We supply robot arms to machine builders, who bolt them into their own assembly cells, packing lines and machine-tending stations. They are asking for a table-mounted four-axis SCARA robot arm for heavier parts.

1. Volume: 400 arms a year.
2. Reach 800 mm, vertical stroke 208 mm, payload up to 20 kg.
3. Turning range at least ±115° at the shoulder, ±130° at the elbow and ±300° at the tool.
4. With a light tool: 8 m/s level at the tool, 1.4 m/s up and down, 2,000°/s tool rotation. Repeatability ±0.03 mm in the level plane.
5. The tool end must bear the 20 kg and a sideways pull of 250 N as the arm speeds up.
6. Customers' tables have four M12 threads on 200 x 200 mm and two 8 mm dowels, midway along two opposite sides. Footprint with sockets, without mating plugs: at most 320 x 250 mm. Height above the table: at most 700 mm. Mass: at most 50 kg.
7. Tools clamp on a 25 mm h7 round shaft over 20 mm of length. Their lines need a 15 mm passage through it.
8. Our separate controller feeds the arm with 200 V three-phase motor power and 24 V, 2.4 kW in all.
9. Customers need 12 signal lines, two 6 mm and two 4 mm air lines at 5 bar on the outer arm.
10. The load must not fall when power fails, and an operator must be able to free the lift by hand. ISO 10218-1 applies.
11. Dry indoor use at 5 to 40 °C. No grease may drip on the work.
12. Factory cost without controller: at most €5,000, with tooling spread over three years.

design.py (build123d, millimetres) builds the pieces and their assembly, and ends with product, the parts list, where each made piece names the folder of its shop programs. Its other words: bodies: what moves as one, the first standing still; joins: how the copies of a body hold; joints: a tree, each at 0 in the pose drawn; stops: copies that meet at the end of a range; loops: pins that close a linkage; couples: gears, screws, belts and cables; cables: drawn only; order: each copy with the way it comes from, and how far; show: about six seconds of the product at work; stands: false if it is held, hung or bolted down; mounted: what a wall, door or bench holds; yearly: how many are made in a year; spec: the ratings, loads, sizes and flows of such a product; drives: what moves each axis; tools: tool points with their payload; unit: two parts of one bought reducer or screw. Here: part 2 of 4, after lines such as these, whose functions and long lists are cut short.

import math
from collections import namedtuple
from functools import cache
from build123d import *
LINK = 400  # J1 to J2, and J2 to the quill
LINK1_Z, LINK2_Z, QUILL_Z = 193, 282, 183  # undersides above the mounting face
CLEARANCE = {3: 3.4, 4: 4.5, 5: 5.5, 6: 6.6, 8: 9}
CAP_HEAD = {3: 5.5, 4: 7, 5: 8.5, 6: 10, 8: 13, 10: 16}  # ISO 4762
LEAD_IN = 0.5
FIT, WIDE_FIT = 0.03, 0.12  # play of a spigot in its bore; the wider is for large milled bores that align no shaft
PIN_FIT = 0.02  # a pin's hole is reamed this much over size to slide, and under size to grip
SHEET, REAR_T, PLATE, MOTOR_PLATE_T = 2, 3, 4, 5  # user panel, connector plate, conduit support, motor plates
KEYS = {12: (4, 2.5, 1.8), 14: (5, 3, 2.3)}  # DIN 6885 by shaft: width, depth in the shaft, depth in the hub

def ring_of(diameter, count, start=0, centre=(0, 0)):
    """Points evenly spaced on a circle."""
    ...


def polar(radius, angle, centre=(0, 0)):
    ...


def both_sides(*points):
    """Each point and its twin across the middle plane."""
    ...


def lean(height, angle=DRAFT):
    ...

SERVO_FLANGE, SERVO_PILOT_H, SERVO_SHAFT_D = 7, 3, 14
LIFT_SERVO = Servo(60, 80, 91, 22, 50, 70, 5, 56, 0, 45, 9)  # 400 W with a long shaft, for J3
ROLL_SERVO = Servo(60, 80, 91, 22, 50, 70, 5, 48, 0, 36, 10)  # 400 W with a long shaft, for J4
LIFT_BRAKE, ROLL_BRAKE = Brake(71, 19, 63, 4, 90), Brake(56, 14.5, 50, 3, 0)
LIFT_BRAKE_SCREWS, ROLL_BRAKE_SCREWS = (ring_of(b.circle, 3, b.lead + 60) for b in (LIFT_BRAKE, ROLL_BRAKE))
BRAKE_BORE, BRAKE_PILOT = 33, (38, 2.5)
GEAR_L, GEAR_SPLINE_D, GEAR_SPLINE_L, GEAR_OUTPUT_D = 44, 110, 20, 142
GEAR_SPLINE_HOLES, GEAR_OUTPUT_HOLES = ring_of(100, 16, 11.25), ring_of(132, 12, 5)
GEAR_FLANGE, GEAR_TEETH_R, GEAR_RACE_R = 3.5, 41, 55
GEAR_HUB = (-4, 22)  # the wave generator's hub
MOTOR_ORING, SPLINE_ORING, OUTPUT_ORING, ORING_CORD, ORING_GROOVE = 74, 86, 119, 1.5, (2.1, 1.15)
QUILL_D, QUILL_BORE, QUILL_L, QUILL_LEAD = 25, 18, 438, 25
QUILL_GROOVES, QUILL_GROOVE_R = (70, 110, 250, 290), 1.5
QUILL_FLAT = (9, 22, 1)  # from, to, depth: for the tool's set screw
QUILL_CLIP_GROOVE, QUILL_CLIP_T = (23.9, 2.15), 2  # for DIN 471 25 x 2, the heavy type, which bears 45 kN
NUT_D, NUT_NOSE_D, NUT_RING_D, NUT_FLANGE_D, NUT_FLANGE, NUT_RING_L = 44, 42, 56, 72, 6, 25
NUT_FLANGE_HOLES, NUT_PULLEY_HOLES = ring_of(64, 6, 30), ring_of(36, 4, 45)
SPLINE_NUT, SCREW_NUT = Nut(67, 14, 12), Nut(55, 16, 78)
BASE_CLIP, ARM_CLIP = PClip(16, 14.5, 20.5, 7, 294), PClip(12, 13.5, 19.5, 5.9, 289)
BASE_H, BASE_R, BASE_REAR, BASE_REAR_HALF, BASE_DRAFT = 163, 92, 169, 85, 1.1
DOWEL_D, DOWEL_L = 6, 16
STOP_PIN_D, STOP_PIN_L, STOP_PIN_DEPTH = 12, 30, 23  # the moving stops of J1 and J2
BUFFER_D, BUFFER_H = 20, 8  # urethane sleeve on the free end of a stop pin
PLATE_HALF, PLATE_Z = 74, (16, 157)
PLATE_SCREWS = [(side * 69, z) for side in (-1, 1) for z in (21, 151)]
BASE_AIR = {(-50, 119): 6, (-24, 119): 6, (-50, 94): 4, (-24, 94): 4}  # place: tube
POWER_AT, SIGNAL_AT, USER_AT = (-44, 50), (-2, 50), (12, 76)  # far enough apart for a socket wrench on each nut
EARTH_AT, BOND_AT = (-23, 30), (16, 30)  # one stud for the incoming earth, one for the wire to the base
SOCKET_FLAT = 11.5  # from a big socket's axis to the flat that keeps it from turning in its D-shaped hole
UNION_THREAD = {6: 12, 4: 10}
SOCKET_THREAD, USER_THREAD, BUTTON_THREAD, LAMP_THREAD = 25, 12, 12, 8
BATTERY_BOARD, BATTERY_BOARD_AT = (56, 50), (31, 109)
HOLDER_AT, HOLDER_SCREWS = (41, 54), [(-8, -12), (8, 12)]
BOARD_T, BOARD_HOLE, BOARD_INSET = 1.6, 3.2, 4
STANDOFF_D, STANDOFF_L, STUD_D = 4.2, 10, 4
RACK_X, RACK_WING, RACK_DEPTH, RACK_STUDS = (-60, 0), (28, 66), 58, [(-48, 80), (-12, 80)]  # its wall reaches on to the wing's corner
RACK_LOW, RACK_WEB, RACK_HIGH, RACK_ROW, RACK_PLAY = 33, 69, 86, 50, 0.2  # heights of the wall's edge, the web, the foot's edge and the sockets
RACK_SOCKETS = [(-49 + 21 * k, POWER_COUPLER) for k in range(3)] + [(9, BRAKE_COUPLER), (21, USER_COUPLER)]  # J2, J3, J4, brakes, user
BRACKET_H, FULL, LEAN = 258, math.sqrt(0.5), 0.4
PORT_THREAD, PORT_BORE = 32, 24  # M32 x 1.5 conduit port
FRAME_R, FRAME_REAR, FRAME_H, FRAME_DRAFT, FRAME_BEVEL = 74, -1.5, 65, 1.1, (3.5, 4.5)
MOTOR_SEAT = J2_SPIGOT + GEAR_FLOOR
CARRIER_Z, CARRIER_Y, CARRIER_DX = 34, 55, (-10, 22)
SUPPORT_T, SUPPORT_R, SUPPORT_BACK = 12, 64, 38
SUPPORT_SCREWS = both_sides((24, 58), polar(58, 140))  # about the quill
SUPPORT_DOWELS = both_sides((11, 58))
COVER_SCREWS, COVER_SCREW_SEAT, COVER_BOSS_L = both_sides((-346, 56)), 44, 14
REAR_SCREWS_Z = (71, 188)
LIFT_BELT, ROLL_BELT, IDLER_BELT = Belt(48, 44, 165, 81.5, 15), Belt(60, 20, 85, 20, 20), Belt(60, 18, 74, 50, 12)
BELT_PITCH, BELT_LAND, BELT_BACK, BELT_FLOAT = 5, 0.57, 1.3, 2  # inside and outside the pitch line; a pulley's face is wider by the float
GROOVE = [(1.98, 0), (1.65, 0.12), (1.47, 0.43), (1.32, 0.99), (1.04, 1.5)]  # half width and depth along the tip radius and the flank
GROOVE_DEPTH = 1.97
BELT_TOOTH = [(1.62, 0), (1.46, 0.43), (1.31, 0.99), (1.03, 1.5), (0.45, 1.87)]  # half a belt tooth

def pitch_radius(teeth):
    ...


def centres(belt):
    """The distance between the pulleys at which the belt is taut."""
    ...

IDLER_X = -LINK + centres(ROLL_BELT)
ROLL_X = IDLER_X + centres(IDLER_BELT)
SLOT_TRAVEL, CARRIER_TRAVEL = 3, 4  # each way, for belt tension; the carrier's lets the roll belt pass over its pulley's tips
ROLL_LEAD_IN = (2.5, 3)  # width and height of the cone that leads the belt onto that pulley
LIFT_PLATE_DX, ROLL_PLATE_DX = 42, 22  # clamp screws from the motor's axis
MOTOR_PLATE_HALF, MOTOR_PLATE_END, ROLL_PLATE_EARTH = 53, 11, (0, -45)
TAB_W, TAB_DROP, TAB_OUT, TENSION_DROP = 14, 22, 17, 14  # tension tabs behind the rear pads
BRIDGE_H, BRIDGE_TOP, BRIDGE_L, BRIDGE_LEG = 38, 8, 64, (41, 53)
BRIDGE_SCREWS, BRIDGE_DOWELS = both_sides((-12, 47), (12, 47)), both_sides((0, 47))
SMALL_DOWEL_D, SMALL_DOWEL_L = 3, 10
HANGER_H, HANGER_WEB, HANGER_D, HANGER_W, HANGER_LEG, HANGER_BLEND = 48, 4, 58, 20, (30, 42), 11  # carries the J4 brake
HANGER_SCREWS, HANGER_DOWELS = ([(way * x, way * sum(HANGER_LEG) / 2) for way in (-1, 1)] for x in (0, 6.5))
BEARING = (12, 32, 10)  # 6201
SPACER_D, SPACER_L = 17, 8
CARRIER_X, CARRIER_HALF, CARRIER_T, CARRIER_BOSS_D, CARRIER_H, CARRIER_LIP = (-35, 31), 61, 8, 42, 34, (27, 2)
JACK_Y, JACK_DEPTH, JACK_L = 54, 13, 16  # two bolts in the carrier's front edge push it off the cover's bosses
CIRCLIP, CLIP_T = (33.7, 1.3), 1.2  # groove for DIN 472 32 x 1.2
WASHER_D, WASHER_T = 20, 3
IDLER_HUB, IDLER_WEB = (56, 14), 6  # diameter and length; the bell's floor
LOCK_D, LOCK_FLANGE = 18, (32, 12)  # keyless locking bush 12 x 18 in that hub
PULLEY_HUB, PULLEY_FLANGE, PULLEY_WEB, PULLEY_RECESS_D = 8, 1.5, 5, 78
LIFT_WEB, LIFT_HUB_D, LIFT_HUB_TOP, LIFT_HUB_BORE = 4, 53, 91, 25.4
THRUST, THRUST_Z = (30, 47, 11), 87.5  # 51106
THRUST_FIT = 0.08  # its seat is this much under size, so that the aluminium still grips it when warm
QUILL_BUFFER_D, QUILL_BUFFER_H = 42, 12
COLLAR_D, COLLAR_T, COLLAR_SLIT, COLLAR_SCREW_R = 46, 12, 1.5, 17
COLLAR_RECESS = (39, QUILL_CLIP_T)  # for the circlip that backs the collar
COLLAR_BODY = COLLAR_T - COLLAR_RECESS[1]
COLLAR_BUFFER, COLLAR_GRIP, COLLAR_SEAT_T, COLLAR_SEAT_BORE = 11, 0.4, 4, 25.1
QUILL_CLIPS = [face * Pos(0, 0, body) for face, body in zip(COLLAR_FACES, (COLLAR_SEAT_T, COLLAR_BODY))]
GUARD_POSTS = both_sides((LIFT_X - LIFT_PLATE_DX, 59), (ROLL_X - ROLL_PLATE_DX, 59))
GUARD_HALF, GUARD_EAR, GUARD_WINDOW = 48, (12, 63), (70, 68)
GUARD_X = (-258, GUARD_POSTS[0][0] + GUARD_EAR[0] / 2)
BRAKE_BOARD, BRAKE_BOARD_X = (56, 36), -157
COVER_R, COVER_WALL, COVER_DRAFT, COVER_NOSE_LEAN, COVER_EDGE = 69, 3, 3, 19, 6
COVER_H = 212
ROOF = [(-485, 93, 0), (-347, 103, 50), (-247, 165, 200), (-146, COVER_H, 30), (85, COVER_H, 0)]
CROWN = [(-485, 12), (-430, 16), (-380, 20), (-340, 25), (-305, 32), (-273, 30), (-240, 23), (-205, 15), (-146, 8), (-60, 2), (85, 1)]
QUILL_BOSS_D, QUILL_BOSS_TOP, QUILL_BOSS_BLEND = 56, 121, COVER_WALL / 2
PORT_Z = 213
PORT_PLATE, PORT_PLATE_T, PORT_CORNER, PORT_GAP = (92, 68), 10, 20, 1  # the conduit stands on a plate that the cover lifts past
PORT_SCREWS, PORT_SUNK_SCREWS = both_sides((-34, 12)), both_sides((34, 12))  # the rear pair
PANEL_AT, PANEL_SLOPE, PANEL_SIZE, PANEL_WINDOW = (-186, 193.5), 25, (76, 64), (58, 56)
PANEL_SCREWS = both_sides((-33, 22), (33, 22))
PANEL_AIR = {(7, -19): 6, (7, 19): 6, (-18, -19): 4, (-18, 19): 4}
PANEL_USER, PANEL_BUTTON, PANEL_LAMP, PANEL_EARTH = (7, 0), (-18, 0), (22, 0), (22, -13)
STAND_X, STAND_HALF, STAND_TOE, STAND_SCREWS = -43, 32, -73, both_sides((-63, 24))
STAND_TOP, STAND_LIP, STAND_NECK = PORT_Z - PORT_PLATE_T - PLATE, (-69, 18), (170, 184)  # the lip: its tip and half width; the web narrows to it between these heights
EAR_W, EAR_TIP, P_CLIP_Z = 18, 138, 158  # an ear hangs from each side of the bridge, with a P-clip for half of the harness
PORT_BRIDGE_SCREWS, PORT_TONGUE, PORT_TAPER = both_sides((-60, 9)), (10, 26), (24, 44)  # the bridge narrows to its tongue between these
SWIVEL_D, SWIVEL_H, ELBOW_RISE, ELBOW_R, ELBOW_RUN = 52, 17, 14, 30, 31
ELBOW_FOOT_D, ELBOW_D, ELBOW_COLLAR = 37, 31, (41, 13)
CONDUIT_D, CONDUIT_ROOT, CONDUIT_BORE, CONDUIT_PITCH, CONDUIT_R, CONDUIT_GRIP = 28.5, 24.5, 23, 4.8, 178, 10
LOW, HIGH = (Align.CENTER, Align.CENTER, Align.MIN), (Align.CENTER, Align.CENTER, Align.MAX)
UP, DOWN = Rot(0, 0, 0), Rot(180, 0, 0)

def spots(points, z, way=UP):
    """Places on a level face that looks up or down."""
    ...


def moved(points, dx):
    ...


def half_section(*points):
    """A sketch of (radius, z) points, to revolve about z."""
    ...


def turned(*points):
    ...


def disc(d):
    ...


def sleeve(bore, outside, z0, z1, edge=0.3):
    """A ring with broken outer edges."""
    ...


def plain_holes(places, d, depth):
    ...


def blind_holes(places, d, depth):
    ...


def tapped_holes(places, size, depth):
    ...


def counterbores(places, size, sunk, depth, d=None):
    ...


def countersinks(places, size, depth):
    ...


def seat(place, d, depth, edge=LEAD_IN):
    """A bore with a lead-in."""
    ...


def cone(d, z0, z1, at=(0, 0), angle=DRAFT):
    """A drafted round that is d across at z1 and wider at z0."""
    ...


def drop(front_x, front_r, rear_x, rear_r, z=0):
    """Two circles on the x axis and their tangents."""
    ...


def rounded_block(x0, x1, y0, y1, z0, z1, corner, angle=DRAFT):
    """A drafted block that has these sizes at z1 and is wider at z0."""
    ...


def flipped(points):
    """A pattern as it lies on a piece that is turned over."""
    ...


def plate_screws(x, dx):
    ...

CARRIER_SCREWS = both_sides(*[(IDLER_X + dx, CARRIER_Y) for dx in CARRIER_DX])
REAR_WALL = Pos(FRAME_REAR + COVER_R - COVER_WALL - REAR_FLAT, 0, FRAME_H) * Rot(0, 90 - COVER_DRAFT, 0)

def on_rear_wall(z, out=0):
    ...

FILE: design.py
# ---------------------------------------------------------------- cover
def ridge(x):
    """Height of the roof's middle line: straight runs with rounded turns."""
    z = ROOF[0][1] + (x - ROOF[0][0]) * (ROOF[1][1] - ROOF[0][1]) / (ROOF[1][0] - ROOF[0][0])
    for (x0, z0, _), (x1, z1, r), (x2, z2, _) in zip(ROOF, ROOF[1:], ROOF[2:]):
        turn = (z2 - z1) / (x2 - x1) - (z1 - z0) / (x1 - x0)
        reach = max(r * abs(turn) / 2, 10)
        z += turn * (x - x1 if x > x1 + reach else max(x - x1 + reach, 0) ** 2 / (4 * reach))
    return z


def crown(x):
    """How far the roof has dropped at the side walls."""
    weights = [(math.exp(-((x - at) / 36) ** 2) + 1e-9, fall) for at, fall in CROWN]
    return sum(w * fall for w, fall in weights) / sum(w for w, _ in weights)


def roof(x, y, inset=0):
    height = lambda x, y: ridge(x) - crown(x) * abs(y / (COVER_R - 2)) ** 3
    slopes = (height(x + 2, y) - height(x - 2, y)) / 4, (height(x, y + 1) - height(x, y - 1)) / 2
    return height(x, y) - inset * math.hypot(1, *slopes)


def cover_body(inset, bottom):
    """The walls, which lean in, cut off by the crowned roof."""
    def plan(z):
        r = COVER_R - inset - lean(z - FRAME_H, COVER_DRAFT)
        return drop(-LINK + COVER_NOSE_LEAN * (z - FRAME_H) / (COVER_H - FRAME_H), r, FRAME_REAR, r, z)

    def section(x):
        arch = [Vector(x, y, roof(x, y, inset)) for y in range(-72, 73, 12)]
        feet = [Vector(x, p.Y, 20) for p in (arch[-1], arch[0])]
        return Face(Wire([Edge.make_spline(arch, parameters=list(range(len(arch)))), *Wire.make_polygon([arch[-1], *feet, arch[0]], close=False).edges()]))

    with BuildPart() as part:
        loft([plan(bottom), plan(COVER_H + 5)], ruled=True)
        loft([section(x) for x in range(ROOF[0][0], ROOF[-1][0] + 1, 15)], mode=Mode.INTERSECT)
        fillet(roof_face(part).edges(), COVER_EDGE - inset)
    return part.part


def roof_face(part):
    return max(part.faces(), key=lambda f: f.area * (f.normal_at().Z > 0.5))


PANEL = Pos(PANEL_AT[0], 0, PANEL_AT[1]) * Rot(0, -PANEL_SLOPE, 0)  # the user panel's outer face


def panel_prism(length, width, under, over, grow):
    """An upright drafted prism between two planes parallel to the user panel; grow: 1 if it widens upward."""
    slope, ends = math.radians(PANEL_SLOPE), []
    for level, more in ((under, 0), (over, grow * lean(over - under, 3))):
        with BuildSketch(Plane(PANEL * Pos((level - under) * math.tan(slope), 0, level))) as sketch:
            RectangleRounded(length + 2 * more, width + 2 * more, 4 + more)
        ends.append(sketch.sketch)
    with BuildPart() as part:
        loft(ends, ruled=True)
    return part.part


def quill_boss(part, d, blend):
    """Adds the round over the quill, blended into the roof."""
    add(cone(d, 85, QUILL_BOSS_TOP, (-LINK, 0)))
    fillet(part.edges(Select.NEW).filter_by(lambda e: e.bounding_box().max.Z < QUILL_BOSS_TOP - 1), blend)


@cache
def cover_skin():
    """The outside: walls and roof, the quill's boss and the panel's recess."""
    with BuildPart() as part:
        add(cover_body(0, FRAME_H))
        quill_boss(part, QUILL_BOSS_D - 1, QUILL_BOSS_BLEND)
        add(panel_prism(PANEL_SIZE[0] + 2.5, PANEL_SIZE[1] + 1, -SHEET, 6, 1), mode=Mode.SUBTRACT)
    return part.part


@cache
def cover_room():
    """The inside, less its bosses, with the openings that the mould's core forms."""
    with BuildPart() as part:
        add(cover_body(COVER_WALL, FRAME_H - 1))
        quill_boss(part, QUILL_BOSS_D - 1 - 2 * 2.6, QUILL_BOSS_BLEND + COVER_WALL)
        with Locations(REAR_WALL):
            Box(4 * COVER_H, COVER_R, 10, align=LOW, mode=Mode.SUBTRACT)
        add(panel_prism(PANEL_SIZE[0] + 3, PANEL_SIZE[1] + 4, -SHEET - 4.5, 6, 1), mode=Mode.SUBTRACT)
        for x, y in COVER_SCREWS:  # bosses for the inserts, tied to the wall
            add(Pos(x, y) * turned((2.5, FRAME_H), (4.5, FRAME_H), (4.9, 110), (2, 110), (2.5, FRAME_H + 9)), mode=Mode.SUBTRACT)
            add(rounded_block(x - 0.8, x + 0.8, *sorted((y + math.copysign(3.5, y), y * 1.25)), 110, FRAME_H, 0.5, 0.7), mode=Mode.SUBTRACT)
        x, y = (side / 2 + PORT_GAP for side in PORT_PLATE)
        add(rounded_block(-x, x, -y, y, STAND_TOP, PORT_Z, PORT_CORNER + PORT_GAP) & cover_skin())
        add(panel_prism(*PANEL_WINDOW, -SHEET - 6, -SHEET, -1).moved(Pos(PANEL.z_axis.direction.cross(Vector(0, 1, 0)) * 2)))
    return part.part


def make_cover():
    with BuildPart() as part:
        add(cover_skin())
        add(cover_room(), mode=Mode.SUBTRACT)
        plain_holes([PANEL * Pos(x, y, -SHEET) for x, y in PANEL_SCREWS], 4, 6)  # for the inserts
        plain_holes([on_rear_wall(z, 5) for z in REAR_SCREWS_Z], CLEARANCE[4], 6)
    return part.part


# ---------------------------------------------------------------- conduit
def make_port_plate():
    """Takes the swivel on link 2."""
    with BuildPart() as part:
        with BuildSketch():
            RectangleRounded(*PORT_PLATE, PORT_CORNER)
        extrude(amount=PORT_PLATE_T)
        plain_holes(spots([(0, 0)], PORT_PLATE_T), PORT_THREAD, PORT_PLATE_T)
        plain_holes(spots(PORT_SCREWS, PORT_PLATE_T), CLEARANCE[4], PORT_PLATE_T)
        countersinks(spots(PORT_SUNK_SCREWS, PORT_PLATE_T), 4, PORT_PLATE_T)
    return part.part


def make_swivel_base():
    """The fixed half of a swivel elbow, M32 x 1.5."""
    r, foot = SWIVEL_D / 2, ELBOW_FOOT_D / 2 + 0.1
    with BuildPart() as part:
        revolve(half_section((PORT_BORE / 2, -13), (PORT_THREAD / 2 - 1, -13), (PORT_THREAD / 2, -12), (PORT_THREAD / 2, 0), (r, 0),
                             (r, SWIVEL_H - 1), (r - 1, SWIVEL_H), (foot + 1, SWIVEL_H), (foot, SWIVEL_H - 4), (foot, 8), (foot + 2, 8),
                             (foot + 2, 4), (PORT_BORE / 2, 4)), Axis.Z)
        with PolarLocations(r + 1, 2, 90):  # spanner flats
            Box(4, SWIVEL_D, 2 * SWIVEL_H, mode=Mode.SUBTRACT)
    return part.part


def elbow_frame(turn, run=0):
    """A place on an elbow's middle line, which leans toward +x."""
    return Pos(ELBOW_R, 0, ELBOW_RISE) * Rot(0, turn, 0) * Pos(-ELBOW_R, 0, run)


def make_swivel_elbow():
    foot, (collar_d, collar_l) = ELBOW_FOOT_D / 2, ELBOW_COLLAR
    with BuildPart() as part:
        revolve(half_section((0, 4.1), (foot + 2, 4.1), (foot + 2, 7.9), (foot, 7.9), (foot, ELBOW_RISE), (0, ELBOW_RISE)), Axis.Z)
        loft([elbow_frame(45 * k / 4) * disc(ELBOW_FOOT_D - (ELBOW_FOOT_D - ELBOW_D) * (k / 4) ** 2) for k in range(5)])
        with Locations(elbow_frame(45)):
            Cylinder(ELBOW_D / 2, ELBOW_RUN - collar_l, align=LOW)
            add(sleeve(0, collar_d, ELBOW_RUN - collar_l, ELBOW_RUN, 1))
        with Locations(elbow_frame(45, ELBOW_RUN - CONDUIT_GRIP)):
            r, catch = CONDUIT_D / 2, 0.75 * CONDUIT_PITCH  # a rib snaps into the conduit's first groove
            add(turned((0, 0), (r, 0), (r, catch - 0.9), (r - 0.7, catch - 0.45), (r - 0.7, catch + 0.45), (r, catch + 0.9), (r, CONDUIT_GRIP), (0, CONDUIT_GRIP)),
                mode=Mode.SUBTRACT)
        with Locations(elbow_frame(45)):
            Cylinder(PORT_BORE / 2, ELBOW_RUN, align=LOW, mode=Mode.SUBTRACT)
        Cylinder(PORT_BORE / 2, ELBOW_RISE, align=LOW, mode=Mode.SUBTRACT)
        revolve(elbow_frame(0) * disc(PORT_BORE), Axis((ELBOW_R, 0, ELBOW_RISE), (0, 1, 0)), 45, mode=Mode.SUBTRACT)
    return part.part


J1_PORT = Pos(0, 0, BASE_H + BRACKET_H) * Rot(0, 0, 180)
J2_PORT = Pos(-LINK, 0, LINK2_Z + PORT_Z)
CONDUIT_START, CONDUIT_END = (port * elbow_frame(45, ELBOW_RUN - CONDUIT_GRIP) for port in (J2_PORT, J1_PORT))
CONDUIT_SPAN = CONDUIT_END.position - CONDUIT_START.position
CONDUIT_RUNS = [(CONDUIT_SPAN.X + way * CONDUIT_SPAN.Z) / math.sqrt(2) - CONDUIT_R for way in (1, -1)]  # the straight ends
CONDUIT_L = sum(CONDUIT_RUNS) + CONDUIT_R * math.pi / 2


def conduit_frame(s):
    """A place s along the conduit, which sets out along z and turns a quarter toward +x."""
    bent = min(max(s - CONDUIT_RUNS[0], 0), CONDUIT_R * math.pi / 2)
    before = min(s, CONDUIT_RUNS[0])
    return Pos(CONDUIT_R, 0, before) * Rot(0, math.degrees(bent / CONDUIT_R), 0) * Pos(-CONDUIT_R, 0, s - before - bent)


def make_conduit():
    count = round(CONDUIT_L / CONDUIT_PITCH)
    wave = [(0, CONDUIT_D), (0.5, CONDUIT_D), (0.75, CONDUIT_ROOT)]
    step = CONDUIT_L / (count + 0.5)
    rings = [((k + at) * step, d) for k in range(count + 1) for at, d in wave][:-1]
    with BuildPart() as part:
        loft([conduit_frame(s) * disc(d) for s, d in rings], ruled=True)
        with BuildLine():
            turn = [conduit_frame(CONDUIT_RUNS[0] + k * CONDUIT_R * math.pi / 4).position for k in range(3)]
            Line((0, 0, -1), turn[0])
            ThreePointArc(*turn)
            Line(turn[2], conduit_frame(CONDUIT_L + 1).position)
        sweep(Pos(0, 0, -1) * disc(CONDUIT_BORE), mode=Mode.SUBTRACT)
    return part.part


# ---------------------------------------------------------------- belt drives
def tip_radius(teeth):
    return pitch_radius(teeth) - BELT_LAND


def face_width(belt):
    return belt.width + BELT_FLOAT


def pulley_teeth(teeth, z):
    """A 5GT pulley's outline, with a groove on +x."""
    tip = tip_radius(teeth)
    pitch = [(-u, depth) for u, depth in GROOVE] + [(0, GROOVE_DEPTH)] + GROOVE[::-1] + [(math.pi * tip / teeth, 0)]
    points = [polar(tip - depth, 360 * k / teeth + math.degrees(u / (tip - depth))) for k in range(teeth) for u, depth in pitch]
    with BuildSketch(Plane.XY.offset(z)) as sketch:
        add(Face(Wire([Edge.make_three_point_arc(*arc) for arc in zip(points[::2], points[1::2], points[2::2] + points[:1])])))
    return sketch.sketch


def hub_keyway(shaft, z0, z1):
    width, _, depth = KEYS[shaft]
    with Locations((0, 0, z0)):
        Box(shaft / 2 + depth, width, z1 - z0, align=(Align.MIN, Align.CENTER, Align.MIN), mode=Mode.SUBTRACT)


def key_seat(shaft, z):
    """Where a key's underside lies in a shaft along z, toward +x."""
    return Pos(shaft / 2 - KEYS[shaft][1], 0, z) * Rot(0, 90, 0)


def shaft_keyway(shaft, length, z):
    with BuildPart() as part:
        with BuildSketch(Plane(key_seat(shaft, z))):
            SlotOverall(length, KEYS[shaft][0])
        extrude(amount=KEYS[shaft][0])
    return part.part


def belt_edges(belt, zero):
    return belt.z - zero - face_width(belt) / 2, belt.z - zero + face_width(belt) / 2


def make_lift_pulley():
    """On the screw nut, with a seat for the thrust bearing; z = 0 lies on the nut."""
    low, high = belt_edges(LIFT_BELT, SCREW_NUT.face)
    top, floor = LIFT_HUB_TOP - SCREW_NUT.face, THRUST_Z - SCREW_NUT.face
    with BuildPart() as part:
        extrude(pulley_teeth(LIFT_BELT.first, low), high - low)
        add(sleeve(0, LIFT_HUB_D, high - 1, top, LEAD_IN))
        seat(Pos(0, 0, low) * DOWN, NUT_D, -low)
        seat(Pos(0, 0, top), THRUST[1] - THRUST_FIT, top - floor)
        plain_holes(spots([(0, 0)], floor), LIFT_HUB_BORE, floor)
        counterbores(spots(NUT_PULLEY_HOLES, floor), 5, floor - LIFT_WEB, floor, 9)
    return part.part


def make_roll_pulley():
    """On the spline nut; z = 0 lies on the nut."""
    (low, high), tip = belt_edges(ROLL_BELT, SPLINE_NUT.face), tip_radius(ROLL_BELT.first)
    top = high + ROLL_LEAD_IN[1]
    with BuildPart() as part:
        extrude(pulley_teeth(ROLL_BELT.first, low), top - low)
        revolve(half_section((tip - ROLL_LEAD_IN[0], top), (tip + ROLL_LEAD_IN[0], top), (tip + ROLL_LEAD_IN[0], high - ROLL_LEAD_IN[1])), Axis.Z, mode=Mode.SUBTRACT)
        seat(Pos(0, 0, low) * DOWN, NUT_D, -low)
        plain_holes(spots([(0, 0)], top), PULLEY_RECESS_D, top - PULLEY_WEB)
        plain_holes(spots([(0, 0)], top), QUILL_D + 1, top)
        plain_holes(spots(NUT_PULLEY_HOLES, PULLEY_WEB), CLEARANCE[5], PULLEY_WEB)
    return part.part


def pulley_foot(belt):
    """Where the hub of a belt's small pulley ends."""
    return belt_edges(belt, 0)[0] - PULLEY_FLANGE - PULLEY_HUB


# Up the idler shaft, in link 2.
IDLER_FOOT, IDLER_COLLAR = pulley_foot(ROLL_BELT), belt_edges(ROLL_BELT, 0)[1] + PULLEY_FLANGE
BEARINGS_Z = [CARRIER_Z + CARRIER_LIP[1] + k * (BEARING[2] + SPACER_L) for k in (0, 1)]
IDLER_HUB_Z = BEARINGS_Z[1] + BEARING[2] + SPACER_L
IDLER_TOP = IDLER_HUB_Z + IDLER_HUB[1] + LOCK_FLANGE[1]
JOURNAL_D = BEARING[0] + 0.01  # m5, ground
PINION_KEY_L, PINION_KEY_Z = 28, IDLER_FOOT + 15.5


def make_idler_pulley():
    """A bell that hangs over the carrier; z = 0 is the underside of its hub."""
    low, high = belt_edges(IDLER_BELT, IDLER_HUB_Z)
    with BuildPart() as part:
        extrude(pulley_teeth(IDLER_BELT.first, low), high - low)
        add(sleeve(0, IDLER_HUB[0], high - 1, IDLER_HUB[1], LEAD_IN))
        plain_holes(spots([(0, 0)], low, DOWN), PULLEY_RECESS_D, high - low - IDLER_WEB)
        plain_holes(spots([(0, 0)], low, DOWN), CARRIER_BOSS_D + 3, -low)
        seat(Pos(0, 0, IDLER_HUB[1]), LOCK_D, IDLER_HUB[1])
    return part.part


def make_idler_shaft():
    """z = 0 is the underside of link 2."""
    r, slip, collar, top, c = JOURNAL_D / 2, (BEARING[0] - 0.02) / 2, SPACER_D / 2, IDLER_TOP, LEAD_IN
    journal = BEARINGS_Z[1] + BEARING[2]
    with BuildPart() as part:
        revolve(half_section((0, IDLER_FOOT), (slip - c, IDLER_FOOT), (slip, IDLER_FOOT + c), (slip, IDLER_COLLAR), (collar, IDLER_COLLAR),
                             (collar, BEARINGS_Z[0]), (r, BEARINGS_Z[0]), (r, journal), (slip, journal + 1), (slip, top - c), (slip - c, top), (0, top)), Axis.Z)
        add(shaft_keyway(BEARING[0], PINION_KEY_L, PINION_KEY_Z), mode=Mode.SUBTRACT)
    return part.part


def make_spacer():
    with BuildPart() as part:
        add(sleeve(BEARING[0] + 0.1, SPACER_D, 0, SPACER_L))
    return part.part


def make_outer_spacer():
    with BuildPart() as part:
        add(sleeve(CARRIER_LIP[0], BEARING[1] - 0.1, 0, SPACER_L))
    return part.part


def make_shaft_washer():
    with BuildPart() as part:
        add(sleeve(CLEARANCE[5], WASHER_D, 0, WASHER_T))
    return part.part


def tension_slots(points, depth, travel=SLOT_TRAVEL):
    with BuildPart() as part:
        with BuildSketch():
            with Locations(*points):
                SlotCenterToCenter(2 * travel, CLEARANCE[5])
        extrude(amount=depth)
    return part.part


JACK_HOLES = [Pos(CARRIER_X[0], side * JACK_Y, CARRIER_T / 2) * Rot(0, -90, 0) for side in (-1, 1)]


def carrier_plan():
    with BuildSketch() as plan:
        with Locations((sum(CARRIER_X) / 2, 0)):
            RectangleRounded(CARRIER_X[1] - CARRIER_X[0], 2 * CARRIER_HALF, 2)
    return plan.sketch


def make_idler_carrier():
    groove = BEARINGS_Z[1] + BEARING[2] - CARRIER_Z
    with BuildPart() as part:
        extrude(carrier_plan(), CARRIER_T)
        tapped_holes(JACK_HOLES, 4, JACK_DEPTH)
        Cylinder(CARRIER_BOSS_D / 2, CARRIER_H, align=LOW)
        seat(Pos(0, 0, CARRIER_H), BEARING[1], CARRIER_H - CARRIER_LIP[1])
        plain_holes(spots([(0, 0)], CARRIER_H), CARRIER_LIP[0], CARRIER_H)
        with Locations((0, 0, groove)):
            Cylinder(CIRCLIP[0] / 2, CIRCLIP[1], align=LOW, mode=Mode.SUBTRACT)
        add(tension_slots(moved(CARRIER_SCREWS, -IDLER_X), CARRIER_T, CARRIER_TRAVEL), mode=Mode.SUBTRACT)
    return part.part


def tension_places(dx):
    """On the outer faces of a motor plate's tabs."""
    return [Pos(dx + TAB_OUT + MOTOR_PLATE_T, side * (MOTOR_PLATE_HALF - TAB_W / 2), -TENSION_DROP) * Rot(0, 90, 0) for side in (-1, 1)]


def motor_plate(dx):
    """A slotted plate with two tabs bent down for the tension screws."""
    end, tab, t = dx + MOTOR_PLATE_END, dx + TAB_OUT, MOTOR_PLATE_T
    with BuildPart() as part:
        with BuildSketch() as plan:
            Rectangle(2 * end, 2 * MOTOR_PLATE_HALF)
            fillet(plan.vertices().group_by(Axis.X)[0], 5)
        extrude(amount=MOTOR_PLATE_T)
        for y in (MOTOR_PLATE_HALF, TAB_W - MOTOR_PLATE_HALF):
            with BuildSketch(Plane.XZ.offset(-y)) as side:
                Polygon((end, 0), (tab, 0), (tab, -TAB_DROP), (tab + t, -TAB_DROP), (tab + t, t), (end, t), align=None)
                fillet(side.vertices().sort_by_distance((tab, 0))[0], t)
                fillet(side.vertices().sort_by_distance((tab + t, t))[0], 2 * t)
            extrude(amount=TAB_W, dir=(0, -1, 0))
        add(tension_slots(plate_screws(0, dx), MOTOR_PLATE_T), mode=Mode.SUBTRACT)
        plain_holes(tension_places(dx), 4, MOTOR_PLATE_T)
    return part.part


def make_roll_plate():
    with BuildPart() as part:
        add(motor_plate(ROLL_PLATE_DX))
        seat(Pos(0, 0, MOTOR_PLATE_T), ROLL_SERVO.pilot, MOTOR_PLATE_T)
        plain_holes(spots(HANGER_DOWELS, MOTOR_PLATE_T), SMALL_DOWEL_D + PIN_FIT, MOTOR_PLATE_T)
        plain_holes(spots(ring_of(ROLL_SERVO.circle, 4, 45), MOTOR_PLATE_T), 5, MOTOR_PLATE_T)
        plain_holes(spots(HANGER_SCREWS, MOTOR_PLATE_T), CLEARANCE[5], MOTOR_PLATE_T)
        plain_holes(spots([ROLL_PLATE_EARTH], MOTOR_PLATE_T), STUD_D, MOTOR_PLATE_T)
    return part.part


def make_lift_plate():
    with BuildPart() as part:
        add(motor_plate(LIFT_PLATE_DX))
        seat(DOWN, BRAKE_PILOT[0], MOTOR_PLATE_T)
        plain_holes(spots(BRIDGE_DOWELS, MOTOR_PLATE_T), SMALL_DOWEL_D + PIN_FIT, MOTOR_PLATE_T)
        plain_holes(spots(LIFT_BRAKE_SCREWS, MOTOR_PLATE_T), 4, MOTOR_PLATE_T)
        plain_holes(spots(BRIDGE_SCREWS, MOTOR_PLATE_T), CLEARANCE[5], MOTOR_PLATE_T)
    return part.part


def make_lift_bridge():
    """Holds the J3 motor over its pulley."""
    with BuildPart() as part:
        Box(BRIDGE_L, 2 * BRIDGE_LEG[1], BRIDGE_H, align=LOW)
        Box(BRIDGE_L, 2 * BRIDGE_LEG[0], BRIDGE_H - BRIDGE_TOP, align=LOW, mode=Mode.SUBTRACT)
        seat(Pos(0, 0, BRIDGE_H), LIFT_SERVO.pilot, BRIDGE_TOP)
        plain_holes(spots(ring_of(LIFT_SERVO.circle, 4, 45), BRIDGE_H), 5, BRIDGE_TOP)
        tapped_holes(spots(BRIDGE_SCREWS, 0, DOWN), 5, 12)
        blind_holes(spots(BRIDGE_DOWELS, 0, DOWN), SMALL_DOWEL_D - PIN_FIT, SMALL_DOWEL_L - MOTOR_PLATE_T + 2)  # these dowels hang by their grip
    return part.part


def hanger_plan():
    with BuildSketch() as plan:
        Circle(HANGER_D / 2)
        Rectangle(HANGER_W, 2 * HANGER_LEG[1])
        fillet(plan.vertices().filter_by(lambda v: 1 < abs(v.Y) < HANGER_LEG[0]), HANGER_BLEND)
    return plan.sketch


def make_brake_hanger():
    """Holds the J4 brake under its pulley; z = 0 is its underside."""
    with BuildPart() as part:
        extrude(hanger_plan(), HANGER_H)
        with Locations((0, 0, HANGER_WEB)):
            Box(2 * HANGER_D, 2 * HANGER_LEG[0], HANGER_H, align=LOW, mode=Mode.SUBTRACT)
        seat(Pos(0, 0, HANGER_WEB), BRAKE_PILOT[0], HANGER_WEB)
        plain_holes(spots(ROLL_BRAKE_SCREWS, HANGER_WEB), ROLL_BRAKE.screw, HANGER_WEB)
        tapped_holes(spots(HANGER_SCREWS, HANGER_H), 5, 12)
        blind_holes(spots(HANGER_DOWELS, HANGER_H), SMALL_DOWEL_D, SMALL_DOWEL_L - MOTOR_PLATE_T + 2)
    return part.part


def make_nut_support():
    """Carries the screw nut across the nose of the frame."""
    with BuildPart() as part:
        with BuildSketch() as plan:
            Circle(SUPPORT_R)
            Rectangle(SUPPORT_R, 2 * SUPPORT_R, align=(Align.MIN, Align.CENTER), mode=Mode.SUBTRACT)
            Rectangle(SUPPORT_BACK, 2 * SUPPORT_R, align=(Align.MIN, Align.CENTER))
            fillet(plan.vertices().group_by(Axis.X)[-1], 6)
        extrude(amount=SUPPORT_T)
        seat(Pos(0, 0, SUPPORT_T), NUT_RING_D, SUPPORT_T)
        plain_holes(spots(NUT_FLANGE_HOLES, SUPPORT_T), 4, SUPPORT_T)
        plain_holes(spots(SUPPORT_SCREWS, SUPPORT_T), CLEARANCE[5], SUPPORT_T)
        blind_holes(spots(SUPPORT_DOWELS, 0, DOWN), DOWEL_D + PIN_FIT, 9)
    return part.part


# ---------------------------------------------------------------- stops
COLLAR_SCREW = Pos(COLLAR_SCREW_R, -7, COLLAR_BODY / 2) * Rot(90, 0, 0)  # seat of the clamp screw

def make_stop_collar():
    with BuildPart() as part:
        add(sleeve(QUILL_D, COLLAR_D, 0, COLLAR_T, LEAD_IN))
        plain_holes(spots([(0, 0)], COLLAR_T), *COLLAR_RECESS)
        Box(COLLAR_D, COLLAR_SLIT, COLLAR_T, align=(Align.MIN, Align.CENTER, Align.MIN), mode=Mode.SUBTRACT)
        counterbores([COLLAR_SCREW * Pos(0, 0, 15)], 4, 15, 15 - COLLAR_SCREW.position.Y, 7.5)
        plain_holes([COLLAR_SCREW], 4, COLLAR_D)
    return part.part


def make_collar_buffer():
    """Urethane: the 38 J of quill and drive at full speed squeeze it by 5, with some 16 kN."""
    with BuildPart() as part:
        add(sleeve(QUILL_D - COLLAR_GRIP, COLLAR_D, 0, COLLAR_BUFFER, LEAD_IN))
    return part.part


def make_collar_seat():
    with BuildPart() as part:
        add(sleeve(COLLAR_SEAT_BORE, COLLAR_D, 0, COLLAR_SEAT_T, LEAD_IN))
    return part.part


def make_stop_buffer():
    with BuildPart() as part:
        add(sleeve(STOP_PIN_D, BUFFER_D, 0, BUFFER_H))
    return part.part


def make_quill_buffer():
    """Urethane: a fall of the full load over the whole stroke squeezes it by half, with some 14 kN.."""
    with BuildPart() as part:
        add(sleeve(THRUST[0], QUILL_BUFFER_D, 0, QUILL_BUFFER_H))
    return part.part


# ---------------------------------------------------------------- panels, boards and the conduit support
def board_holes(size, centre=(0, 0)):
    return [(centre[0] + x, centre[1] + y) for x, y in both_sides(*[(way * (size[0] / 2 - BOARD_INSET), size[1] / 2 - BOARD_INSET) for way in (-1, 1)])]


def connector_plate_holes():
    """Round laser-cut holes, as (place, diameter)."""
    return [(at, CLEARANCE[4]) for at in PLATE_SCREWS] + [(at, UNION_THREAD[tube] + 0.3) for at, tube in BASE_AIR.items()] + [(USER_AT, USER_THREAD + 0.3)]


def socket_holes():
    """The D-shaped holes of the power and the signal socket."""
    with BuildSketch() as holes:
        with Locations(POWER_AT, SIGNAL_AT):
            Circle((SOCKET_THREAD + 0.3) / 2)
            with Locations((0, SOCKET_FLAT + 0.1)):
                Rectangle(SOCKET_THREAD, SOCKET_THREAD, align=(Align.CENTER, Align.MIN), mode=Mode.SUBTRACT)
    return holes.sketch


PLATE_STUDS = [EARTH_AT, BOND_AT, *RACK_STUDS]
HOLDER_HOLES = [(HOLDER_AT[0] + x, HOLDER_AT[1] + y) for x, y in flipped(HOLDER_SCREWS)]


def make_connector_plate():
    with BuildPart() as part:
        with BuildSketch():
            with Locations((0, sum(PLATE_Z) / 2)):
                RectangleRounded(2 * PLATE_HALF, PLATE_Z[1] - PLATE_Z[0], 5)
            add(socket_holes(), mode=Mode.SUBTRACT)
        extrude(amount=REAR_T)
        for at, d in connector_plate_holes():
            plain_holes(spots([at], REAR_T), d, REAR_T)
        plain_holes(spots(board_holes(BATTERY_BOARD, BATTERY_BOARD_AT), REAR_T), STANDOFF_D, REAR_T)
        plain_holes(spots(PLATE_STUDS, REAR_T), STUD_D, REAR_T)
        plain_holes(spots(HOLDER_HOLES, REAR_T), 3, REAR_T)
    return part.part


def user_panel_holes():
    return ([(at, CLEARANCE[3]) for at in PANEL_SCREWS] + [(at, UNION_THREAD[tube] + 0.3) for at, tube in PANEL_AIR.items()]
            + [(PANEL_USER, USER_THREAD + 0.3), (PANEL_BUTTON, BUTTON_THREAD + 0.2), (PANEL_LAMP, LAMP_THREAD + 0.2)])


def make_user_panel():
    with BuildPart() as part:
        with BuildSketch():
            RectangleRounded(*PANEL_SIZE, 4)
        extrude(amount=SHEET)
        for at, d in user_panel_holes():
            plain_holes(spots([at], SHEET), d, SHEET)
        plain_holes(spots([PANEL_EARTH], SHEET), STUD_D, SHEET)
    return part.part


def circuit_board(size):
    with BuildPart() as part:
        with BuildSketch():
            Rectangle(*size)
        extrude(amount=BOARD_T)
        plain_holes(spots(board_holes(size), BOARD_T), BOARD_HOLE, BOARD_T)
    return part.part


def make_battery_board():
    """Passes the encoder lines on and backs the encoders up."""
    return circuit_board(BATTERY_BOARD)


def make_brake_board():
    """Joins the brake output and the release button for both brakes."""
    return circuit_board(BRAKE_BOARD)


GUARD_BOARD_HOLES = [(BRAKE_BOARD_X - y, x) for x, y in board_holes(BRAKE_BOARD)]


def guard_plan():
    with BuildSketch() as plan:
        with Locations((sum(GUARD_X) / 2, 0)):
            Rectangle(GUARD_X[1] - GUARD_X[0], 2 * GUARD_HALF)
        with Locations(*[(x, 0) for x, _ in GUARD_POSTS[::2]]):
            Rectangle(GUARD_EAR[0], 2 * GUARD_EAR[1])
        with Locations((ROLL_X, 0)):
            Rectangle(*GUARD_WINDOW, mode=Mode.SUBTRACT)
        fillet(plan.vertices(), 4)
        with Locations(*GUARD_POSTS):
            Circle(CLEARANCE[4] / 2, mode=Mode.SUBTRACT)
    return plan.sketch


def make_belt_guard():
    """Keeps the user panel's lines off the lift belt."""
    with BuildPart() as part:
        extrude(guard_plan(), SHEET)
        plain_holes(spots(GUARD_BOARD_HOLES, SHEET), STANDOFF_D, SHEET)
    return part.part


def bent_strip(plane, points, inner, outer, t=PLATE):
    """The edge view of a bent strip, with the inside and outside corners of its bends rounded."""
    with BuildSketch(plane) as side:
        Polygon(*points, align=None)
        for corners, radius in ((inner, t), (outer, 2 * t)):
            fillet([side.vertices().sort_by_distance(points[k])[0] for k in corners], radius)
    return side.sketch


def rack_plan(high):
    """The wall with its wing and its cut-outs, and the strip that runs on from it to this height."""
    (x0, x1), (wing_x, wing_high) = RACK_X, RACK_WING
    with BuildSketch() as plan:
        Polygon((x0, RACK_LOW), (wing_x, RACK_LOW), RACK_WING, (x1, wing_high), (x1, high), (x0, high), align=None)
        fillet(plan.vertices().sort_by_distance((x1, wing_high))[1:], 3)
        for x, coupler in RACK_SOCKETS:
            with Locations((x, RACK_ROW)):
                Rectangle(coupler.w + RACK_PLAY, coupler.h + RACK_PLAY, mode=Mode.SUBTRACT)
    return plan.sketch


def make_socket_rack():
    """Its foot lies on the connector plate, at z = 0, above the big sockets' nuts."""
    t, web, far = SHEET, RACK_WEB, -RACK_DEPTH
    edge = [(RACK_LOW, far), (web + t, far), (web + t, -t), (RACK_HIGH, -t), (RACK_HIGH, 0), (web, 0), (web, far + t), (RACK_LOW, far + t)]
    with BuildPart() as part:
        extrude(bent_strip(Plane.YZ.offset(RACK_X[0]), edge, (2, 6), (1, 5), t), RACK_WING[0] - RACK_X[0], dir=(1, 0, 0))
        extrude(rack_plan(RACK_HIGH), RACK_DEPTH, dir=(0, 0, -1), mode=Mode.INTERSECT)
        plain_holes(spots(RACK_STUDS, 0), CLEARANCE[4], t)
    return part.part


def make_conduit_support():
    """An upright with a foot and a lip for the port bridge, both bent forward; J2 is the origin."""
    (tip, half), front = STAND_LIP, STAND_X - PLATE
    edge = [(STAND_HALF, MOTOR_SEAT), (STAND_HALF, STAND_NECK[0]), (half, STAND_NECK[1]), (half, STAND_TOP)]
    with BuildPart() as part:
        extrude(bent_strip(Plane.XZ, [(STAND_TOE, MOTOR_SEAT), (STAND_X, MOTOR_SEAT), (STAND_X, STAND_TOP), (tip, STAND_TOP), (tip, STAND_TOP - PLATE),
                                      (front, STAND_TOP - PLATE), (front, MOTOR_SEAT + PLATE), (STAND_TOE, MOTOR_SEAT + PLATE)], (5, 6), (1, 2)), STAND_HALF, both=True)
        with BuildSketch(Plane.YZ):
            Polygon(*edge, *[(-y, z) for y, z in edge[::-1]], align=None)
        extrude(amount=STAND_TOE, mode=Mode.INTERSECT)
        plain_holes(spots(STAND_SCREWS, MOTOR_SEAT + PLATE), CLEARANCE[6], PLATE)
        plain_holes(spots(PORT_BRIDGE_SCREWS, STAND_TOP), 5, PLATE)
    return part.part


def p_clip_seats(down=0):
    """On the ears' outer faces, where the bundles lie: x points down to the screw."""
    return [Plane((STAND_LIP[0] + EAR_W / 2, side * (STAND_HALF + 2 * PLATE), P_CLIP_Z - down), x_dir=(0, 0, -1), z_dir=(0, side, 0)).location for side in (-1, 1)]


def make_port_bridge():
    """Carries the port plate over the J2 motor, with two ears, and a tongue for the cover's rear screw; J2 is the origin."""
    wall = lambda z, inward=0: (on_rear_wall(z, -inward).position.X, on_rear_wall(z, -inward).position.Z)
    top, front, out = STAND_TOP + PLATE, STAND_LIP[0], STAND_HALF + PLATE
    tip, inner_corner = top - PORT_TONGUE[1], (wall(STAND_TOP)[0] - PLATE / math.cos(math.radians(COVER_DRAFT)), STAND_TOP)
    edge = [(front, STAND_HALF), (PORT_TAPER[0], STAND_HALF), (PORT_TAPER[1], PORT_TONGUE[0]), (COVER_R, PORT_TONGUE[0])]
    with BuildPart() as part:
        extrude(bent_strip(Plane.XZ, [(front, STAND_TOP), inner_corner, wall(tip, PLATE), wall(tip), wall(top), (front, top)], (1,), (4,)), STAND_HALF, both=True)
        with BuildSketch():
            Polygon(*flipped(edge), *edge[::-1], align=None)
        extrude(amount=top, mode=Mode.INTERSECT)
        extrude(bent_strip(Plane.YZ.offset(front), [(out + PLATE, EAR_TIP), (out + PLATE, top), (-out - PLATE, top), (-out - PLATE, EAR_TIP), (-out, EAR_TIP),
                                                    (-out, STAND_TOP), (out, STAND_TOP), (out, EAR_TIP)], (5, 6), (1, 2)), EAR_W, dir=(1, 0, 0))
        plain_holes(spots(PORT_BRIDGE_SCREWS, top), CLEARANCE[5], PLATE)
        plain_holes(spots([(0, 0)], top), PORT_THREAD + 2, PLATE)
        plain_holes(spots(PORT_SCREWS + PORT_SUNK_SCREWS, top) + [on_rear_wall(REAR_SCREWS_Z[1])], 4, PLATE)
        plain_holes(p_clip_seats(ARM_CLIP.screw), 5, PLATE)
    return part.part


# ---------------------------------------------------------------- bought: servo motors
# The flange's face is z = 0, the shaft points up, and the sockets and the keyway face +x.
SOCKET_H, SOCKET_OFFSET, MOTOR_PLUG = 3, 12, (14, 10, 13)  # plug: width, height, reach of its boot
POWER_SPIGOT, ENCODER_SPIGOT = 9, 7  # a power plug can't enter an encoder's socket


def motor_sockets(m):
    """Places of the power and the encoder socket."""
    return [Pos(m.side / 2 + SOCKET_H, y, z) * Rot(0, 90, 0)
            for y, z in ((-SOCKET_OFFSET, m.encoder - m.length + 12), (SOCKET_OFFSET, m.encoder / 2 - m.length))]


def motor_socket(place, spigot):
    with Locations(place):
        Box(MOTOR_PLUG[0], MOTOR_PLUG[0], SOCKET_H + 5, align=HIGH)
        Box(spigot, spigot, 4, align=HIGH, mode=Mode.SUBTRACT)


def motor_corners(m):
    """Behind the flange the corners are cut away for the screws."""
    with BuildSketch(Plane.XY.offset(-SERVO_FLANGE)) as sketch:
        with PolarLocations(m.circle / 2 + 10, 4, 45):
            SlotCenterToCenter(20, CAP_HEAD[m.screw] + 2)
    extrude(sketch.sketch, -m.length, mode=Mode.SUBTRACT)


def make_servo_stator(m):
    """Flange, stator and bearing shields."""
    length, screws = m.length - m.encoder, ring_of(m.circle, 4, 45)
    with BuildPart() as part:
        Box(m.side, m.side, length, align=HIGH)
        Cylinder(m.corner / 2, length, align=HIGH, mode=Mode.INTERSECT)
        motor_corners(m)
        add(sleeve(0, m.pilot - FIT, -1, SERVO_PILOT_H, LEAD_IN))
        plain_holes(spots(screws, 0), CLEARANCE[m.screw], SERVO_FLANGE)
        plain_holes(spots([(0, 0)], SERVO_PILOT_H), SERVO_SHAFT_D + 5.1, m.length)
        with Locations((0, 0, -14)):
            Cylinder(m.side / 4 + 0.5, length - 28, align=HIGH, mode=Mode.SUBTRACT)
        motor_socket(motor_sockets(m)[0], POWER_SPIGOT)
    return part.part


def make_servo_rotor(m):
    length, r, journal = m.length - m.encoder, SERVO_SHAFT_D / 2 - 0.01, SERVO_SHAFT_D / 2 + 2.5
    shoulder = m.shoulder or SERVO_PILOT_H
    with BuildPart() as part:
        revolve(half_section((0, -length - 10), (journal, -length - 10), (journal, 14.1 - length), (m.side / 4, 14.1 - length), (m.side / 4, -14.1),
                             (journal, -14.1), (journal, shoulder), (r, shoulder), (r, m.shaft - LEAD_IN), (r - LEAD_IN, m.shaft), (0, m.shaft)), Axis.Z)
        add(shaft_keyway(SERVO_SHAFT_D, m.key, m.key_from + m.key / 2), mode=Mode.SUBTRACT)
        if m.shoulder:
            tapped_holes(spots([(0, 0)], m.shaft), 5, 13)
    return part.part


def make_servo_encoder(m):
    with BuildPart() as part:
        with BuildSketch(Plane.XY.offset(-m.length)):
            RectangleRounded(m.side - 2, m.side - 2, m.side / 3.5)
        extrude(amount=m.encoder)
        fillet(part.edges().group_by(Axis.Z)[0], 3)
        motor_corners(m)
        plain_holes(spots([(0, 0)], m.encoder - m.length), m.side / 2, m.encoder / 2)
        motor_socket(motor_sockets(m)[1], ENCODER_SPIGOT)
    return part.part


def make_motor_plug(spigot):
    """A coded, angled plug; the cable leaves toward +x."""
    width, height, reach = MOTOR_PLUG
    with BuildPart() as part:
        Box(width, width, height, align=LOW)
        fillet(part.edges().filter_by(Axis.Z), 2)
        Box(spigot - 0.1, spigot - 0.1, 3.9, align=HIGH)
        with Locations(Pos(0, 0, height / 2) * Rot(0, 90, 0)):
            Cylinder(4.2, reach, align=LOW)
    return part.part


def make_key(shaft, length):
    """DIN 6885 A."""
    with BuildPart() as part:
        with BuildSketch():
            SlotOverall(length, KEYS[shaft][0])
        extrude(amount=KEYS[shaft][0])
    return part.part


# ---------------------------------------------------------------- bought: strain wave units, their teeth undrawn
GEAR_RACE_Z, GEAR_ROLLER = (GEAR_SPLINE_L + GEAR_L - GEAR_FLANGE) / 2, 6


def grooved(bore, z, way):
    """An O-ring groove in the face z, as points of a section that runs outward."""
    inner, outer = ((bore + ORING_CORD + side * ORING_GROOVE[0]) / 2 for side in (-1, 1))
    return [(inner, z), (inner, z + way * ORING_GROOVE[1]), (outer, z + way * ORING_GROOVE[1]), (outer, z)]


def make_circular_spline():
    r = (GEAR_SPLINE_D - FIT) / 2
    with BuildPart() as part:
        revolve(half_section((GEAR_TEETH_R, 0), *grooved(SPLINE_ORING, 0, 1), (r - LEAD_IN, 0), (r, LEAD_IN), (r, GEAR_SPLINE_L), (GEAR_TEETH_R, GEAR_SPLINE_L)), Axis.Z)
        tapped_holes(spots(GEAR_SPLINE_HOLES, 0, DOWN), 5, 12)
    return part.part


def make_gear_inner_race():
    """The inner ring of the crossed roller bearing, with its rollers drawn as one row."""
    r, top = GEAR_RACE_R - 0.5, GEAR_L - GEAR_FLANGE - 1
    with BuildPart() as part:
        revolve(half_section((GEAR_TEETH_R + 3, GEAR_SPLINE_L), (r, GEAR_SPLINE_L), (r, GEAR_RACE_Z - GEAR_ROLLER), (r + GEAR_ROLLER, GEAR_RACE_Z),
                             (r, GEAR_RACE_Z + GEAR_ROLLER), (r, top), (GEAR_TEETH_R + 3, top)), Axis.Z)
    return part.part


def make_gear_outer_race(tapped):
    r, outside, top, low = GEAR_RACE_R + 0.3, (GEAR_OUTPUT_D - FIT) / 2, GEAR_L - GEAR_FLANGE, GEAR_SPLINE_L
    vee = GEAR_ROLLER - 0.75
    with BuildPart() as part:
        revolve(half_section((r, low), (outside - LEAD_IN, low), (outside, low + LEAD_IN), (outside, top), (r, top), (r, GEAR_RACE_Z + vee),
                             (r + vee, GEAR_RACE_Z), (r, GEAR_RACE_Z - vee)), Axis.Z)
        plain_holes(spots(GEAR_OUTPUT_HOLES, top), 5 if tapped else CLEARANCE[5], top - low)
    return part.part


def make_flexspline():
    r, outside, under = GEAR_TEETH_R - 0.05, (GEAR_OUTPUT_D - FIT) / 2, GEAR_L - GEAR_FLANGE
    with BuildPart() as part:
        revolve(half_section((r - 1, 2), (r, 2), (r, GEAR_L - 2), (GEAR_RACE_R + 1, GEAR_L - 2), (GEAR_RACE_R + 1, under), (outside, under),
                             (outside, GEAR_L - LEAD_IN), (outside - LEAD_IN, GEAR_L), *grooved(OUTPUT_ORING, GEAR_L, -1)[::-1],
                             (GEAR_RACE_R + 1, GEAR_L), (GEAR_RACE_R + 1, GEAR_L - 1), (r - 1, GEAR_L - 1)), Axis.Z)
        plain_holes(spots(GEAR_OUTPUT_HOLES, GEAR_L), CLEARANCE[5], GEAR_FLANGE)
    return part.part


def make_wave_generator():
    bore, r, (low, high) = SERVO_SHAFT_D / 2, GEAR_TEETH_R - 1.1, GEAR_HUB
    with BuildPart() as part:
        revolve(half_section((bore + LEAD_IN, low), (13, low), (13, 6), (28, 6), (28, 3), (r, 3), (r, 16), (28, 16), (28, 13), (13, 13), (13, high),
                             (bore, high), (bore, low + LEAD_IN)), Axis.Z)
        hub_keyway(SERVO_SHAFT_D, low, high)
    return part.part


def make_oring(bore):
    with BuildPart() as part:
        Torus((bore + ORING_CORD) / 2, ORING_CORD / 2)
    return part.part


# ---------------------------------------------------------------- bought: ball screw spline
def make_quill():
    """Hollow, with four straight ball grooves; its maker cuts the flat and the circlips' grooves."""
    # Its ball thread is drawn plain
    with BuildPart() as part:
        add(sleeve(QUILL_BORE, QUILL_D, 0, QUILL_L, 1))
        with Locations(*[polar(QUILL_D / 2 + 0.4, a) for a in QUILL_GROOVES]):
            Cylinder(QUILL_GROOVE_R, QUILL_L, align=LOW, mode=Mode.SUBTRACT)
        with Locations(Rot(0, 0, 35) * Pos(0, QUILL_FLAT[2] - QUILL_D, QUILL_FLAT[0])):
            Box(QUILL_D, QUILL_D, QUILL_FLAT[1] - QUILL_FLAT[0], align=LOW, mode=Mode.SUBTRACT)
        with Locations(*QUILL_CLIPS):
            add(make_tube(QUILL_CLIP_GROOVE[0], QUILL_D + 1, 0, QUILL_CLIP_GROOVE[1]), mode=Mode.SUBTRACT)
    return part.part


def ball_rows(nut, play):
    top = NUT_FLANGE - nut.seat
    with BuildPart() as part:
        with Locations((0, 0, top - 7), (0, 0, top - NUT_RING_L + 7)):
            Torus(NUT_D / 2 + 0.5, 2.5 + play)
    return part.part


def make_nut(nut):
    """The turning part of a nut, with the two ball rows of its bearing."""
    bore, r, step = QUILL_D / 2 + (0.03 if nut is SPLINE_NUT else 0.2), (NUT_D - FIT) / 2, NUT_FLANGE - nut.seat - NUT_RING_L - 2
    with BuildPart() as part:
        revolve(half_section((bore, 0), (r - LEAD_IN, 0), (r, -LEAD_IN), (r, step), (NUT_NOSE_D / 2, step - 1), (NUT_NOSE_D / 2, 0.5 - nut.length),
                             (NUT_NOSE_D / 2 - 0.5, -nut.length), (bore, -nut.length)), Axis.Z)
        add(ball_rows(nut, 0))
        if nut is SPLINE_NUT:  # the rows of balls that run in the quill's grooves
            with Locations(*[(*polar(QUILL_D / 2 + 0.4, a), -4) for a in QUILL_GROOVES]):
                Cylinder(QUILL_GROOVE_R - 0.03, nut.length - 8, align=HIGH)
        tapped_holes(spots(NUT_PULLEY_HOLES, 0), 5, 11)
    return part.part


def make_nut_ring(nut):
    """The flanged outer ring of a nut's bearing."""
    top, r, bore = NUT_FLANGE - nut.seat, (NUT_RING_D - FIT) / 2, NUT_D / 2 + 0.6
    with BuildPart() as part:
        revolve(half_section((bore, top), (NUT_FLANGE_D / 2, top), (NUT_FLANGE_D / 2, -nut.seat), (r, -nut.seat), (r, top - NUT_RING_L + LEAD_IN),
                             (r - LEAD_IN, top - NUT_RING_L), (bore, top - NUT_RING_L)), Axis.Z)
        add(ball_rows(nut, 0.04), mode=Mode.SUBTRACT)
        plain_holes(spots(NUT_FLANGE_HOLES, top), CLEARANCE[4], NUT_FLANGE)
    return part.part


# ---------------------------------------------------------------- bought: belts, small pulleys, brake, bearings
def belt_loop(belt):
    """The radii, the slope of the runs, and the length of a run."""
    r1, r2 = pitch_radius(belt.first), pitch_radius(belt.second)
    slope = math.asin((r1 - r2) / centres(belt))
    return r1, r2, slope, centres(belt) * math.cos(slope)


def first_tooth(belt, turn):
    """Along the belt from the top of the first pulley, if that has a groove at this angle."""
    r1, _, slope, _ = belt_loop(belt)
    return (math.pi / 2 - slope - math.radians(turn)) * r1 % BELT_PITCH


def second_turn(belt, turn):
    """The angle at which the second pulley then has a groove."""
    _, r2, slope, run = belt_loop(belt)
    return math.degrees(math.pi / 2 - slope - (first_tooth(belt, turn) - run) / r2) % (360 / belt.second)


def on_belt(belt, s, out):
    """The point s along the loop, clockwise from the top of the first pulley, and so far outside the pitch line."""
    (r1, r2, slope, run), c = belt_loop(belt), centres(belt)
    s, wrap = s % (BELT_PITCH * belt.teeth), r2 * (math.pi - 2 * slope)
    along, past = min(s, run), max(s - 2 * run - wrap, 0)
    turn = math.pi / 2 - slope - min(max(s - run, 0), wrap) / r2 - past / r1
    if s < run:
        return (r1 + out) * math.sin(slope) + along * math.cos(slope), (r1 + out) * math.cos(slope) - along * math.sin(slope)
    if past:
        return polar(r1 + out, math.degrees(turn))
    x, y = polar(r2 + out, math.degrees(turn), (c, 0))
    back = max(s - run - wrap, 0)
    return x - back * math.cos(slope), y - back * math.sin(slope)


def make_belt(belt, turn):
    """The first pulley turns about the origin, the second on +x."""
    r1, r2, _, _ = belt_loop(belt)
    tooth = [(-u, depth) for u, depth in BELT_TOOTH] + BELT_TOOTH[::-1]
    inside = []
    for k in range(belt.teeth):
        line, root = (Vector(on_belt(belt, first_tooth(belt, turn) + k * BELT_PITCH, out)) for out in (0, -BELT_LAND))
        inward = (root - line).normalized()
        inside += [root + inward * depth + Vector(-inward.Y, inward.X) * u for u, depth in tooth]
    with BuildPart() as part:
        with BuildSketch():
            add(drop(0, r1 + BELT_BACK, centres(belt), r2 + BELT_BACK))
            Polygon(*inside[::-1], align=None, mode=Mode.SUBTRACT)
        extrude(amount=belt.width / 2, both=True)
    return part.part


def set_screw_places(shaft, length=5):
    """Heads of a hub's set screws: one on the key, one on the shaft."""
    width, depth, _ = KEYS[shaft]
    return [Rot(0, 0, turn) * Pos(shaft / 2 + out + length, 0, PULLEY_HUB / 2) * Rot(0, 90, 0) for turn, out in ((0, width - depth), (90, 0))]


def make_small_pulley(belt, shaft):
    """A flanged stock pulley; its hub stands on z = 0."""
    top = PULLEY_HUB + 2 * PULLEY_FLANGE + face_width(belt)
    with BuildPart() as part:
        extrude(pulley_teeth(belt.second, PULLEY_HUB + PULLEY_FLANGE), face_width(belt))
        with Locations((0, 0, PULLEY_HUB), (0, 0, top - PULLEY_FLANGE)):
            Cylinder(math.ceil(tip_radius(belt.second) + 2), PULLEY_FLANGE, align=LOW)
        Cylinder(shaft + 1, PULLEY_HUB, align=LOW)
        seat(Pos(0, 0, top), shaft, top)
        hub_keyway(shaft, 0, top)
        plain_holes([place * Pos(0, 0, 4) for place in set_screw_places(shaft)], 4, 10)
    return part.part


BRAKE_DISC, BRAKE_GAP = (2, 5.5), 0.15  # the disc between these heights; air on each side, released
BRAKE_HUB, BRAKE_HUB_D, BRAKE_HUB_Z = 22, 29, (1, 13)  # the square hub across flats and corners, and between these heights
HUB_SCREW_L = 4  # sunk, so that the disc passes over
BRAKE_HUB_SCREWS = [Pos(0, 0, BRAKE_HUB_Z[1] - PULLEY_HUB) * place for place in set_screw_places(SERVO_SHAFT_D, HUB_SCREW_L)]


def brake_lead(b):
    return Pos(b.d / 2 + 3, 0, b.length - 4.5) * Rot(0, 90, 0)


def make_brake_body(b):
    """Friction plate with its pilot, armature and coil; it stands on z = 0, with its lead toward +x."""
    screws = ring_of(b.circle, 3, 60)
    with BuildPart() as part:
        add(sleeve(BRAKE_BORE, b.d, BRAKE_DISC[1], b.length, 0.2))
        add(sleeve(BRAKE_BORE, b.d, 0, BRAKE_DISC[0], 0.2))
        add(sleeve(BRAKE_BORE, BRAKE_PILOT[0] - FIT, -BRAKE_PILOT[1], 1))
        with Locations(*screws):
            Cylinder(CLEARANCE[b.screw] / 2 + 1, b.length - 1, align=LOW)
        with Locations(brake_lead(b)):
            Cylinder(3, 5, align=HIGH)
        plain_holes(spots(screws, b.length), CLEARANCE[b.screw], b.length)
    return part.part
